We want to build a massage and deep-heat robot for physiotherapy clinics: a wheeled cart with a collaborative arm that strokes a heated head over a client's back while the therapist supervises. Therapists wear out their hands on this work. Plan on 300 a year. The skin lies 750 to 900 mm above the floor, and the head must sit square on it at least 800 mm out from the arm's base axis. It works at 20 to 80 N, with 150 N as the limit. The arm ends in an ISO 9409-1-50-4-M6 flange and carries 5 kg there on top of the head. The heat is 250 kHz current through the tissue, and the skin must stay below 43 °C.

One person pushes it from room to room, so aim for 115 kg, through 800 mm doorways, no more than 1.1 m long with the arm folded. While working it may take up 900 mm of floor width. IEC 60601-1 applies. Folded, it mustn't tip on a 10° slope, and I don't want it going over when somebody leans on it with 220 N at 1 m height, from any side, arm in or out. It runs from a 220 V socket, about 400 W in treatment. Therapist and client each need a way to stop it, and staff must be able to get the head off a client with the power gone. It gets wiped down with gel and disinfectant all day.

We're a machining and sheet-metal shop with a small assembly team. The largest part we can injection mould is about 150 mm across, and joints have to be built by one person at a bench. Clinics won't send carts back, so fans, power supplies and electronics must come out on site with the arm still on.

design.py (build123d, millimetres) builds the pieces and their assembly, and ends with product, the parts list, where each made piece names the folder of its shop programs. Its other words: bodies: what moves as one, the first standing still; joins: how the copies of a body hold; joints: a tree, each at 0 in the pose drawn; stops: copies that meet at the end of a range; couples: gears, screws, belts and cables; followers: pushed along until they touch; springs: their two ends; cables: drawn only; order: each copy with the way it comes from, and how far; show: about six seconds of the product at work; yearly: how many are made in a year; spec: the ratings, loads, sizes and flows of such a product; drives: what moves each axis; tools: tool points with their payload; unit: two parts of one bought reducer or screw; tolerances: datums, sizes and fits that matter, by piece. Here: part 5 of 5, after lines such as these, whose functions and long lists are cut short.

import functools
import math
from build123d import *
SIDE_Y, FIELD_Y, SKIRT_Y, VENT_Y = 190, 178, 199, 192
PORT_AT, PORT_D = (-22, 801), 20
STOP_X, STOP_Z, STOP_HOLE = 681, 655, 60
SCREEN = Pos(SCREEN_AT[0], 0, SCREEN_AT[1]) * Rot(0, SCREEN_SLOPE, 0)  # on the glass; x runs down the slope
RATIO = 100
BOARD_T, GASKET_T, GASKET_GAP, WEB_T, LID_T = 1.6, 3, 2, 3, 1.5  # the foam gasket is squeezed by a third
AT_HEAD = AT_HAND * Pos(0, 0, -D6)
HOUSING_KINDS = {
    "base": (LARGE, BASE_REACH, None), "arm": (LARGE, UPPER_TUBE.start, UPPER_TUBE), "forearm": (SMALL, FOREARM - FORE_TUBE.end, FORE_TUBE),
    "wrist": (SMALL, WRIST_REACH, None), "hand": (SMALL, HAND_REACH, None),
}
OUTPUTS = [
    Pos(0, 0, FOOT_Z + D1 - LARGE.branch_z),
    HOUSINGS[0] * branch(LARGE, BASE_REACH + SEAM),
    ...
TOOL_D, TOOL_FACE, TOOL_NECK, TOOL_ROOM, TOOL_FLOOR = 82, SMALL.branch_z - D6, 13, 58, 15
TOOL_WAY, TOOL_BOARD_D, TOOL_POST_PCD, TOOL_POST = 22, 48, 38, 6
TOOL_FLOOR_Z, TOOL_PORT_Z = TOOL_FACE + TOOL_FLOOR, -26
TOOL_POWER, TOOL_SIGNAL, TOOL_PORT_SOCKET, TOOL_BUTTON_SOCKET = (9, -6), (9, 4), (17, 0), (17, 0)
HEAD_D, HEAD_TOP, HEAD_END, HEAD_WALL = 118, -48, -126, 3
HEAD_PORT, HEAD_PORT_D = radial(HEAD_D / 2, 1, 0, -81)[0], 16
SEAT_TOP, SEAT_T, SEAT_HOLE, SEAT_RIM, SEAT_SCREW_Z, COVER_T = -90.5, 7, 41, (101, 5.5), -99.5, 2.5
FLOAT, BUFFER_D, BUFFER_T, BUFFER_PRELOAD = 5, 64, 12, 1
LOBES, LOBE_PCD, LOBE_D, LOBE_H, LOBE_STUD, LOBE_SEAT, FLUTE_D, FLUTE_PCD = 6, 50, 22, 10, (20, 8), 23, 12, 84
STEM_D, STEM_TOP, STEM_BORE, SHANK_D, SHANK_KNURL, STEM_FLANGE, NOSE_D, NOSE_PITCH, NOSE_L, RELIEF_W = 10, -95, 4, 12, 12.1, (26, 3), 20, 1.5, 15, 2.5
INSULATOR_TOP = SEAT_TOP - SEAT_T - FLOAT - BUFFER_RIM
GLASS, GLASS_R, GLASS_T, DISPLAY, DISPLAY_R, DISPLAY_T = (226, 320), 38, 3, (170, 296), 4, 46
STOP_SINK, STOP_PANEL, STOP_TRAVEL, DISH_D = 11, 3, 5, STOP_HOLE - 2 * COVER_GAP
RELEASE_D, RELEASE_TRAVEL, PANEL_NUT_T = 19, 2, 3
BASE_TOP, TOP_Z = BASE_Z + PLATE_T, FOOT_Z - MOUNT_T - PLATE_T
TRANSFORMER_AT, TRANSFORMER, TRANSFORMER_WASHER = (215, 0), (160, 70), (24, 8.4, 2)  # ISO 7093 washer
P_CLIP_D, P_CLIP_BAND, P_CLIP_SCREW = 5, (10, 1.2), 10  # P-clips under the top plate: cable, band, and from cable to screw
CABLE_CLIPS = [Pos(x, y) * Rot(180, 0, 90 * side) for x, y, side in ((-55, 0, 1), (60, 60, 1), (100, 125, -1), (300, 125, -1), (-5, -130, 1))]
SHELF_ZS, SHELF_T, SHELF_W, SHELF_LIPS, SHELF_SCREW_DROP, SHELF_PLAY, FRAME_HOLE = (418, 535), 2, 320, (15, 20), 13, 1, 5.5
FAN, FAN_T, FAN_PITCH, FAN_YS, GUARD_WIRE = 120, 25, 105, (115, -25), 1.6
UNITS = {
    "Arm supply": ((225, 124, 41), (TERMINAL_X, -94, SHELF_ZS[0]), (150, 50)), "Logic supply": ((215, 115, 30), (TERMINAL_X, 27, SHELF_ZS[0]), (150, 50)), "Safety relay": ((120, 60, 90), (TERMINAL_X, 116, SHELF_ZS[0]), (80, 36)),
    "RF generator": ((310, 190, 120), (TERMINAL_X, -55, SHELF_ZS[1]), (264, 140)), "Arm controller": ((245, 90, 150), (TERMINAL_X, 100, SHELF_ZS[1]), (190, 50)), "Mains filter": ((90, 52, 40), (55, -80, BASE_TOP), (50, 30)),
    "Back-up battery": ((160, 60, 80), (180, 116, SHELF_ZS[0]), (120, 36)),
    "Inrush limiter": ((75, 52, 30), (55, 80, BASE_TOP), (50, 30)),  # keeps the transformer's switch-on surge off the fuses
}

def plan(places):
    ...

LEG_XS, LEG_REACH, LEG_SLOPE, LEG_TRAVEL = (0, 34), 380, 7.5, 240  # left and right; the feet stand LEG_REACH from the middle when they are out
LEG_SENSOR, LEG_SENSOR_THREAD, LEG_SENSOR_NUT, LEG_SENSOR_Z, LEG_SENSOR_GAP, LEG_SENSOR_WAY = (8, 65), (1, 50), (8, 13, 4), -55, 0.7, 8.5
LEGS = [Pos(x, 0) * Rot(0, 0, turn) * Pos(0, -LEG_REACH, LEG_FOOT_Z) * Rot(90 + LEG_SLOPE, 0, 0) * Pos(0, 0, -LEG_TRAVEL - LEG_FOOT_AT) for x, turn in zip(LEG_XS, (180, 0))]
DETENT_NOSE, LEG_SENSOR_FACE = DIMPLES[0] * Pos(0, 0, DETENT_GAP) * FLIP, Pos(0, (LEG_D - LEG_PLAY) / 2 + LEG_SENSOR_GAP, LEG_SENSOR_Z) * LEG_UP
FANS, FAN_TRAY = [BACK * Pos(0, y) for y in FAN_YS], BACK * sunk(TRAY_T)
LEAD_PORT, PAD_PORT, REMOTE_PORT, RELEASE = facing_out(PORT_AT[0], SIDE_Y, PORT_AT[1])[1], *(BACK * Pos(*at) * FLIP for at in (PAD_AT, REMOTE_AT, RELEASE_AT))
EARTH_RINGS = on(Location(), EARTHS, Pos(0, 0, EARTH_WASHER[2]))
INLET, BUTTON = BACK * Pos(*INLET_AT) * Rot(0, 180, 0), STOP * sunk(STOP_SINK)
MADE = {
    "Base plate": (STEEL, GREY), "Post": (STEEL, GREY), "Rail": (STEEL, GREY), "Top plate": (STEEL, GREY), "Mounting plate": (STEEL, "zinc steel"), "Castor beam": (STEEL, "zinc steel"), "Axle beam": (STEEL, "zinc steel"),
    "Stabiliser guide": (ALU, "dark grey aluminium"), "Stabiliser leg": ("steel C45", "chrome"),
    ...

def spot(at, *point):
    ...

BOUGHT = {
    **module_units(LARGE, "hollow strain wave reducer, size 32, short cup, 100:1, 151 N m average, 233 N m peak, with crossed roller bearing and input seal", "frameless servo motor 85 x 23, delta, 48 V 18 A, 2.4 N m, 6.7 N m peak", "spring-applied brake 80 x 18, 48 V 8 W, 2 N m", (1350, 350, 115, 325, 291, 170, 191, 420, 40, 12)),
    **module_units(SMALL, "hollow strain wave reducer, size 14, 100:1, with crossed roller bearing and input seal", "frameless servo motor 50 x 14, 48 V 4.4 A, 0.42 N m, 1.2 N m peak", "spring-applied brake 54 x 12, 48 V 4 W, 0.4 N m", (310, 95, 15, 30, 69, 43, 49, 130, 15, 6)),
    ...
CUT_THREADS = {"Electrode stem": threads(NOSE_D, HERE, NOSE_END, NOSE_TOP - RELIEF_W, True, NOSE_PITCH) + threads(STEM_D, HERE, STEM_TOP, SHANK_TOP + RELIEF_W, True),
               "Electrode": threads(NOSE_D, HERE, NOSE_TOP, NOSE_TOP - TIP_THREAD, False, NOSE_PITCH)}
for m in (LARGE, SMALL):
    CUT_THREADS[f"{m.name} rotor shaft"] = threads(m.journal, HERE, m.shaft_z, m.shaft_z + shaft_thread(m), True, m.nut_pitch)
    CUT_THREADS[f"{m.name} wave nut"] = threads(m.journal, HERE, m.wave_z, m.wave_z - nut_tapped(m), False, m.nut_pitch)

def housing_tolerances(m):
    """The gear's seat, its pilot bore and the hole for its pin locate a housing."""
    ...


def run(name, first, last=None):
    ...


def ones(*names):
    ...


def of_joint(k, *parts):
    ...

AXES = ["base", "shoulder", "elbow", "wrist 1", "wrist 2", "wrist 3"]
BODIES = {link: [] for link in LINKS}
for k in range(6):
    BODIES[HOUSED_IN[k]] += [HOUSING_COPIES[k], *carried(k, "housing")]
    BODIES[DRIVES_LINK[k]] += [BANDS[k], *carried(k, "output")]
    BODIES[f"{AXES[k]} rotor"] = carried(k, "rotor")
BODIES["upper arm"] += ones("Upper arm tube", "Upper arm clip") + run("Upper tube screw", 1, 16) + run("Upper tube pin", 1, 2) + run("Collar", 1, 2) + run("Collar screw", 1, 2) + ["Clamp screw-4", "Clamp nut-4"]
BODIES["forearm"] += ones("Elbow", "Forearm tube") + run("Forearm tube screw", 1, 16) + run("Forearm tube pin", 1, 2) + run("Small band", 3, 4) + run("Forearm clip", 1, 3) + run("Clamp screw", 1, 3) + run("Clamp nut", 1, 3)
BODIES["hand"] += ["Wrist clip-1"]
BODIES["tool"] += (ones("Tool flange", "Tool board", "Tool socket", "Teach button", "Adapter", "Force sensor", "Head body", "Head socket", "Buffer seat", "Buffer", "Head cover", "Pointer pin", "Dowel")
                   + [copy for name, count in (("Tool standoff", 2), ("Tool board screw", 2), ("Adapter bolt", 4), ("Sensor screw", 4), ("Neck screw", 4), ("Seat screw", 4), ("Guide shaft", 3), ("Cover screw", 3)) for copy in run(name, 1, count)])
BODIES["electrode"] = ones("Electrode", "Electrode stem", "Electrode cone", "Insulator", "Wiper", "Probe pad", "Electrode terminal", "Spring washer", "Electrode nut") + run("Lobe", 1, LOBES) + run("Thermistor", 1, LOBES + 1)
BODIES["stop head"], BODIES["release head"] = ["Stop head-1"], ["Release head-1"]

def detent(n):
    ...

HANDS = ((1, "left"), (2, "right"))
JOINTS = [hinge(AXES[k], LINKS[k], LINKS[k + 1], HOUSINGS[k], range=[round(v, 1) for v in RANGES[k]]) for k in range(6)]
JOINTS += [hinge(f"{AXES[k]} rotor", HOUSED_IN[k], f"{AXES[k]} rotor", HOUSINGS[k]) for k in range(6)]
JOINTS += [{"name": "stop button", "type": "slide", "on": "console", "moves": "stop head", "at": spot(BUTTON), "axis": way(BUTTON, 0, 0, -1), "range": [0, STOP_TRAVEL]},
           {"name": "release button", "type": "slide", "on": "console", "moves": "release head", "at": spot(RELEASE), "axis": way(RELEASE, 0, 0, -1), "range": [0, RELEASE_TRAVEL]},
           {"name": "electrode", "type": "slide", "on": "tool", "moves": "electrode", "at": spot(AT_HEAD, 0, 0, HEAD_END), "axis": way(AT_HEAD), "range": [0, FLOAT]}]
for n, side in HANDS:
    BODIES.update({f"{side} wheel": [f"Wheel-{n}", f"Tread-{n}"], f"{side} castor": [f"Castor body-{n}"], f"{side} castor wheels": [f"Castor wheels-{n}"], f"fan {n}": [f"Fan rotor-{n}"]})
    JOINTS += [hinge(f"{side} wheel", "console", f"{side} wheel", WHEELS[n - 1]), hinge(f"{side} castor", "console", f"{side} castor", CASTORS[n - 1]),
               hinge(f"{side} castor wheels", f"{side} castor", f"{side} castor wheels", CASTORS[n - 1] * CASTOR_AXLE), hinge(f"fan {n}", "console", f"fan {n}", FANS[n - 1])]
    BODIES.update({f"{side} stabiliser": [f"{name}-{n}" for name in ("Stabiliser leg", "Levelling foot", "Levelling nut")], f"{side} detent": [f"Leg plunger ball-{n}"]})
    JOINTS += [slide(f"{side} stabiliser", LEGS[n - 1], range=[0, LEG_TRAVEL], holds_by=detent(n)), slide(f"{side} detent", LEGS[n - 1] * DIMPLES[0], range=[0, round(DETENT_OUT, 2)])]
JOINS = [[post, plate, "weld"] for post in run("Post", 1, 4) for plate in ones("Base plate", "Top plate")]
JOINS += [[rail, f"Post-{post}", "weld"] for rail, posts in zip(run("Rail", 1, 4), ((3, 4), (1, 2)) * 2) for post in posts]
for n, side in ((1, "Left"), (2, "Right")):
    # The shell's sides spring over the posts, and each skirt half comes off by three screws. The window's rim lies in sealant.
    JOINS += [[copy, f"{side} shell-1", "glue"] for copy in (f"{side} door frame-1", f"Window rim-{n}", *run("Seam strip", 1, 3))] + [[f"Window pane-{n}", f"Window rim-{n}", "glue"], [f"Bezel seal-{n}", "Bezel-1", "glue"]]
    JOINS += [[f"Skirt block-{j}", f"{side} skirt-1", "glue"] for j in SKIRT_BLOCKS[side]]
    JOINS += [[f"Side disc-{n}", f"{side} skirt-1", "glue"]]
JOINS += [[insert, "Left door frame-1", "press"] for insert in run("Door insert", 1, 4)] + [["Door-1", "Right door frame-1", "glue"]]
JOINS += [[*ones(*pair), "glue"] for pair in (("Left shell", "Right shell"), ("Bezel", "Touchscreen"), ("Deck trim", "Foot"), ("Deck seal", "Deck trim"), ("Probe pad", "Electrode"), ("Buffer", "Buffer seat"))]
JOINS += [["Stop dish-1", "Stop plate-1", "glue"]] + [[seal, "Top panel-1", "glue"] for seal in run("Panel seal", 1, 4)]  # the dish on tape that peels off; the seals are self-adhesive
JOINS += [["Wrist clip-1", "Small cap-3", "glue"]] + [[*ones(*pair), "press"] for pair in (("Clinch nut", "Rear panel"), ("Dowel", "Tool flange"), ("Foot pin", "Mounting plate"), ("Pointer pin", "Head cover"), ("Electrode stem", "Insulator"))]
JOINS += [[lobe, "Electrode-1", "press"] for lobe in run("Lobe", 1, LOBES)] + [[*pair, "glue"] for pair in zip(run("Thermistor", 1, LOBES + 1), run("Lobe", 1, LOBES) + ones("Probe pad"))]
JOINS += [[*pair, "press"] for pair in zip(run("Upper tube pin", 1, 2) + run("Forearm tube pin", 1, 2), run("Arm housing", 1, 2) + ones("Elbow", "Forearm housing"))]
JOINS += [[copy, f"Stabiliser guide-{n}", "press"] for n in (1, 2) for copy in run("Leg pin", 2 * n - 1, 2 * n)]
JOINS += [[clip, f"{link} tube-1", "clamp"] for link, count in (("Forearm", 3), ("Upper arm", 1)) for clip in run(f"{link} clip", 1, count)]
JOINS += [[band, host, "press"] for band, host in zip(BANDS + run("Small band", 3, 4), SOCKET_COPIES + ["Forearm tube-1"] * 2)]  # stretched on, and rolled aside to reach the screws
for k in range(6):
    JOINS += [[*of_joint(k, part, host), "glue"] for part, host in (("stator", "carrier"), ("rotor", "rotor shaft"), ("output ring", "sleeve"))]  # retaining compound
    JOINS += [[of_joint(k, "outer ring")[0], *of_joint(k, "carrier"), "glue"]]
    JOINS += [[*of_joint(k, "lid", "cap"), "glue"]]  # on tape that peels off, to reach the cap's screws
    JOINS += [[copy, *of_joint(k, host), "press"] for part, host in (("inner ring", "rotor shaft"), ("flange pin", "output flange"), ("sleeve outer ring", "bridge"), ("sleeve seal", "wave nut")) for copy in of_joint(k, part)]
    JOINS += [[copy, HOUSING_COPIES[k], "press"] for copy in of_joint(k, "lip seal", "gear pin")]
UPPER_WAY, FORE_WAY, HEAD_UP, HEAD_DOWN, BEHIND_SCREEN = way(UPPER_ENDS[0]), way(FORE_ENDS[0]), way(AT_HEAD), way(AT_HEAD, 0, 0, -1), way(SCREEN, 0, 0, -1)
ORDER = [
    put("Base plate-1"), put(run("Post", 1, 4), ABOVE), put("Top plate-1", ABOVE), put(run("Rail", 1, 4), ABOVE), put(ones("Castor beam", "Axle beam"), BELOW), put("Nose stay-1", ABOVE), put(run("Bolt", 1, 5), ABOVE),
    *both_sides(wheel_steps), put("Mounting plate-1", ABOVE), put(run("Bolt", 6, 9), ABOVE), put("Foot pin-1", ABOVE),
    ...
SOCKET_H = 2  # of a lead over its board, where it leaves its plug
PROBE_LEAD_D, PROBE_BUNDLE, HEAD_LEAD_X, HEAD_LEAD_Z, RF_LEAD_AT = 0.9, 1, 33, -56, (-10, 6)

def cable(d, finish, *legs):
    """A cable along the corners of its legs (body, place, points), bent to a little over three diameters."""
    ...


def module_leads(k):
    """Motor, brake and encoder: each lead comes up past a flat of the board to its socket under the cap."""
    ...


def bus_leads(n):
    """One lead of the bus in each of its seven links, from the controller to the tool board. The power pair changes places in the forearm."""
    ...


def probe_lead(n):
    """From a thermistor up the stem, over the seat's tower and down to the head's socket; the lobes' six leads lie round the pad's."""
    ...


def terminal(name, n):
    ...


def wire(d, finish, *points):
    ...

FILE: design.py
def link(d, finish, x, start, end):
    """Between two terminals, through the room behind the shelves."""
    return wire(d, finish, start, (x, *start[1:]), (x, *end[1:]), end)


def hoop(d, finish, x, start, end):
    """Between two terminals of one shelf, over the leads that lie between them."""
    z = start[2] + 7 * d
    return wire(d, finish, *overhead(start, x, z), *overhead(end, x, z)[::-1])


def battery_lead(d, n, aside, x, end):
    """Up from the battery, over the logic supply and into the room behind the shelves."""
    start, y, z = terminal("Back-up battery", n), UNITS["Logic supply"][1][1] - aside, SHELF_ZS[0] + 80
    turn = start[0] - 8 * d
    return wire(d, "red rubber", *overhead(start, turn, z), (turn, y, z), (x, y, z), (x, *end[1:]), end)


def leg_lead(at, z, end):
    """From a stabiliser's sensor up the room behind the shelves, and across at that height."""
    x, (plug, bend) = -22, (spot(at * LEG_SENSOR_FACE, 0, 0, LEG_SENSOR[1] + rise) for rise in (0, 50))
    return wire(3, "grey rubber", plug, bend, (x, bend[1], bend[2] + 60), (x, bend[1], z - 20), (x, end[1], z), (x, *end[1:]), end)


def coil_lead(y):
    return TRANSFORMER_AT[0] - math.sqrt((TRANSFORMER[0] / 2) ** 2 - y * y), y, BASE_TOP + TRANSFORMER[1] / 2


def overhead(start, x, z):
    return start, (x, *start[1:]), (x, start[1], z)


TOOL_BOARD_Z = TOOL_FLOOR_Z + TOOL_POST
TOOL_PLUG_Z = TOOL_BOARD_Z + BOARD_T + SOCKET_H
INLET_PINS = [spot(INLET, x, -13.5, -32) for x in (7, 0)]
CLIP_Z = TOP_Z - P_CLIP_BAND[1] - P_CLIP_D / 2
BUS_CLIP, SCREEN_CLIP, STOP_CLIP, _, LEAD_CLIP = (y for _, y in plan(CABLE_CLIPS))
CABLES = [
    *(lead for n in range(3) for lead in bus_leads(n)), *(lead for k in range(6) for lead in module_leads(k)),
    *(cable(d, "grey rubber", ("tool", OUTPUTS[5] * Rot(0, 0, angle), [(distance, aside + y, TOOL_PLUG_Z), (TOOL_D / 2 - length, y, TOOL_PORT_Z)]))
      for d, angle, (distance, aside), length, y in ((2, 0, TOOL_PORT_SOCKET, 13, 0), (0.9, -90, TOOL_BUTTON_SOCKET, 14, -0.5), (0.9, -90, TOOL_BUTTON_SOCKET, 14, 0.5))),
    cable(2.5, "grey rubber", ("tool", OUTPUTS[5], [(0, 0, TOOL_BOARD_Z - SOCKET_H)]), ("tool", AT_HEAD, [(0, 7, -1)])),
    *(probe_lead(n) for n in range(LOBES + 1)),
    cable(2.5, "white rubber", ("tool", AT_HEAD, [*(spot(HEAD_PORT, 0, RF_LEAD_AT[1], x - HEAD_D / 2) for x in (HEAD_D / 2 - 16, HEAD_LEAD_X)), (HEAD_LEAD_X, RF_LEAD_AT[1], HEAD_LEAD_Z), (*RF_LEAD_AT, HEAD_LEAD_Z)]),
          ("electrode", AT_HEAD, [(*RF_LEAD_AT, STEM_TOP), (*RF_LEAD_AT, INSULATOR_TOP + 1)])),
    link(6, "brown rubber", -50, INLET_PINS[0], terminal("Mains filter", -2)), link(3, "green rubber", -62, INLET_PINS[1], spot(EARTH_RINGS[0], -6, 0, 1.6)),
    wire(2, "green rubber", INLET_PINS[1], spot(INLET, 0, -13.5, -40), spot(EARTH_RINGS[3], 0, -25, 37), spot(EARTH_RINGS[3], 0, -25, 1.1), spot(EARTH_RINGS[3], 0, -6, 1.1)),
    wire(3, "green rubber", spot(EARTH_RINGS[2], 0, 6, 1.6), spot(EARTH_RINGS[2], 0, 30, 1.6), spot(EARTH_RINGS[1], 0, -6, 1.6)),
    link(6, "brown rubber", -22, terminal("Mains filter", 1), terminal("Inrush limiter", 2)), link(6, "brown rubber", 20, terminal("Inrush limiter", -1), coil_lead(33)), link(6, "brown rubber", -36, coil_lead(-7), terminal("Arm supply", -3)),
    link(6, "brown rubber", -43, coil_lead(20), terminal("Logic supply", -3)), link(6, "brown rubber", -57, coil_lead(7), terminal("RF generator", -1)),
    hoop(6, "red rubber", -22, terminal("Arm supply", 3), terminal("Safety relay", -2)), link(6, "red rubber", -36, terminal("Safety relay", 0.8), terminal("Arm controller", 2)),
    hoop(4, "blue rubber", -10, terminal("Logic supply", 3), terminal("Safety relay", -1)), link(4, "blue rubber", -50, terminal("Logic supply", 2), terminal("Arm controller", -1)),
    link(4, "grey rubber", -29, terminal("Safety relay", 0), terminal("RF generator", 3)), hoop(4, "grey rubber", -10, terminal("Arm controller", 1), terminal("RF generator", 4)),
    *(link(1.6, finish, x, terminal("Logic supply", n + shift), spot(FANS[n], 55, y, FAN_T)) for n in (0, 1) for finish, x, shift, y in (("red rubber", -71, 0, 35), ("black rubber", -68, -0.4, 40))),
    wire(P_CLIP_D, "black rubber", *overhead(terminal("Arm controller", 0), -43, 720), (-43, SCREEN_CLIP, 780), (-43, SCREEN_CLIP, CLIP_Z), (150, SCREEN_CLIP, CLIP_Z), (250, 100, 845), spot(SCREEN, -50, 100, -DISPLAY_T - 40), spot(SCREEN, -50, 100, -DISPLAY_T)),
    wire(P_CLIP_D, "yellow rubber", *overhead(terminal("Safety relay", 1.5), -57, SHELF_ZS[0] + 50), (-57, STOP_CLIP, SHELF_ZS[1]), (-57, STOP_CLIP, CLIP_Z), (420, STOP_CLIP, CLIP_Z), (420, 5, 750), (420, 5, STOP_Z), spot(BUTTON, 5, 0, -47)),
    wire(P_CLIP_D, "white rubber", *overhead(terminal("RF generator", -4), -50, 720), (-50, LEAD_CLIP, 780), (-50, LEAD_CLIP, CLIP_Z), (35, LEAD_CLIP, CLIP_Z), (35, 11 - SIDE_Y, PORT_AT[1]), (PORT_AT[0] + PORT_D / 2, 11 - SIDE_Y, PORT_AT[1])),
    link(3, "yellow rubber", -62, spot(REMOTE_PORT, 0, 0, -13), terminal("Safety relay", -2.8)), link(3, "white rubber", -64, spot(PAD_PORT, 0, 0, -13), terminal("RF generator", -2)),
    *(link(2.5, "yellow rubber", -43, terminal("Safety relay", n), terminal("Arm controller", n)) for n in (-1.5, -0.5)),
    battery_lead(4, -1.5, 12, -29, terminal("Arm supply", 4)), battery_lead(2, 1.5, 20, -64, spot(RELEASE, 0, 4, -22)),
    link(2, "grey rubber", -68, spot(RELEASE, 0, -4, -22), terminal("Arm controller", 3)),
    *(leg_lead(at, z, terminal("Arm controller", n)) for at, z, n in zip(LEGS, (380, 520), (0.5, 1.5))),
]

product = {
    "name": "Massage and deep-heat therapy robot",
    "yearly": 300,
    "pieces": {**{name: {"folder": name.lower().replace(" ", "_"), "material": material, "finish": finish, **({"threads": CUT_THREADS[name]} if name in CUT_THREADS else {})} for name, (material, finish) in MADE.items()}, **BOUGHT},
    "tolerances": {f"{kind.capitalize()} housing": housing_tolerances(m) for kind, (m, *_) in HOUSING_KINDS.items()},
    "bodies": BODIES,
    "joins": JOINS,
    "joints": JOINTS,
    "stops": [{"joint": joint_name, "at": at, "between": ones(*pair)} for joint_name, at, *pair in (
        ("stop button", 0, "Stop head", "Stop switch"), ("stop button", STOP_TRAVEL, "Stop head", "Stop switch"), ("release button", 0, "Release head", "Release switch"), ("release button", RELEASE_TRAVEL, "Release head", "Release switch"),
        ("electrode", 0, "Insulator", "Head cover"), ("electrode", FLOAT, "Insulator", "Buffer seat"))]
    + [{"joint": f"{side} stabiliser", "at": at, "between": [f"Stabiliser leg-{n}", copy]} for n, side in HANDS for at, copy in zip((0, LEG_TRAVEL), run("Leg pin", 2 * n - 1, 2 * n))],
    "followers": [{"joint": f"{side} detent", "between": detent(n), "toward": -1} for n, side in HANDS],
    "springs": [{"copy": "Buffer-1", "from": ["tool", spot(AT_HEAD, 0, 0, SEAT_TOP - SEAT_T)], "to": ["electrode", spot(AT_HEAD, 0, 0, INSULATOR_TOP)]}],
    "couples": [{"follows": f"{AXES[k]} rotor", "drive": AXES[k], "ratio": RATIO if k < 2 else -RATIO, "between": of_joint(k, "wave generator", "flexspline"), "unit": True} for k in range(6)],
    # All torques are the gears' limits; at 65% the motors could give 156 and 27 N m without a pause. The speed is without load, and the controller keeps the joints together under the supply's 600 W, and the wrist under 6.5 A.
    "drives": [{"joint": AXES[k], "by": of_joint(k, "stator", "rotor"), "rated": 151 if k < 3 else 11, "peak": 233 if k < 3 else 28, "speed": 180, "brake": True} for k in range(6)],
    "tools": [{"on": "Tool flange-1", "at": spot(AT_HEAD), "payload_kg": 5}],
    # Mains, 220 V 4 A at most: inlet with switch and fuses, filter, inrush limiter, isolating transformer, then both supplies and the RF generator.
    # Earth (green) goes from the inlet to a screw of its own in the base plate and in the rear panel, and by a strap from the welded frame to the arm's mounting plate; each lies on a toothed washer on bare steel.
    # 48 V 12.5 A: arm supply, contactor of the safety relay, controller, then the bus from board to board: 2 x 1.5 mm2 on XT30 plugs (15 A) to the elbow, 2 x 0.5 mm2 on Pico-Lock plugs (6.5 A) beyond it.
    # Beside it runs the signal lead (CAN pair and release line, JST GH). Each board hangs on the bus by a fuse: T10A at J1 to J3, T2A at J4 to J6, T0.5A on the tool board. All these plugs pass the hollow shafts.
    # 24 V 8.8 A: logic supply to controller, safety relay and both fans; the touchscreen takes 24 V and data from the controller.
    # Each drive board feeds its motor (red leads; 13.5 A r.m.s. over a lift and a descent, 27 A peak on an MR30 plug at J1 to J3; 1.8 A, 4.5 A peak on a Pico-Lock at J4 to J6) and its 48 V brake (blue lead), and reads both encoder rings (grey lead, 3.3 V).
    # The tool board makes 24 V and 3.3 V from the bus, for force sensor, teach button and tool socket.
    # The stop button's two contacts and the client's stop switch at the rear socket (yellow) drop the safety relay. Its instant contacts cut the RF (grey) and, by one lead a channel (yellow), the controller's two safety inputs:
    # the drives stop at once and hold while the brakes close. Its delayed contactor cuts 48 V after 0.3 s, whatever the controller does.
    # Each stabiliser's sensor takes 24 V from the controller and switches an input of its own there (grey). The arm leaves its folded pose only while both report their leg out;
    # if one drops out or its lead breaks, the RF goes off and the arm stops, and can then only be folded. With the arm folded, each input must be seen to drop when its leg is pushed in.
    # 48 V 0.4 A: back-up battery, release button on the rear panel, release line. While it is held, with or without mains, it opens the brakes of base and wrist, so the head is swung off the client by hand;
    # shoulder and elbow stay braked, as their boards' release link is left open. The arm supply charges the battery, and shares its 0 V.
    # RF, 250 kHz 150 W 0.9 A, floating (white): generator, side socket, treatment lead in the arm's clips, head's socket, electrode, the client's body, return pad at its rear socket, generator.
    # Seven thermistors, one in the face of each lobe and one between them, come back in the same lead to the generator's filtered inputs, on seven cores and a common return.
    # The hottest turns the power down from 40 deg C and cuts it at 42; so does one that reads open or shorted. The fat under a standing lobe warms by about 1 K a second, ahead of the skin,
    # so the controller (grey) enables the RF only while the head presses with 20 N and the tool point travels at 20 mm/s or more: 2.5 K a pass. Turning on the spot counts as standing.
    # The leads to each shelf end in plugs, which are pulled through the fan tray's opening before the shelf is drawn out.
    "cables": CABLES,
    "order": ORDER,
    "show": [
        {"move": {f"{side} stabiliser": LEG_TRAVEL for _, side in HANDS}, "seconds": 0.8},
        {"move": {"base": -103}, "seconds": 1.2},
        {"move": {"shoulder": -60, "elbow": -28, "wrist 1": 31, "wrist 2": 4}, "seconds": 1.2},
        {"move": {"base": -115, "shoulder": -80, "elbow": -61, "wrist 1": 18, "wrist 2": -12, "wrist 3": 110}, "seconds": 1.2},
        {"move": {"base": -91, "shoulder": -60, "elbow": -28, "wrist 1": 31, "wrist 2": 20, "wrist 3": -110}, "seconds": 1.4},
        {"move": {"base": 0, "shoulder": 0, "elbow": 0, "wrist 1": 0, "wrist 2": 0, "wrist 3": 0}, "seconds": 1.6},
        {"move": {f"{side} stabiliser": 0 for _, side in HANDS}, "seconds": 0.6},
    ],
    "spec": {"grams": 115000, "volts": 220, "watts": 400, "mates": [["Tool flange-1", "PCD 50"]], "loads": [{"on": "Electrode-1", "newtons": 150, "way": HEAD_UP}]},
}
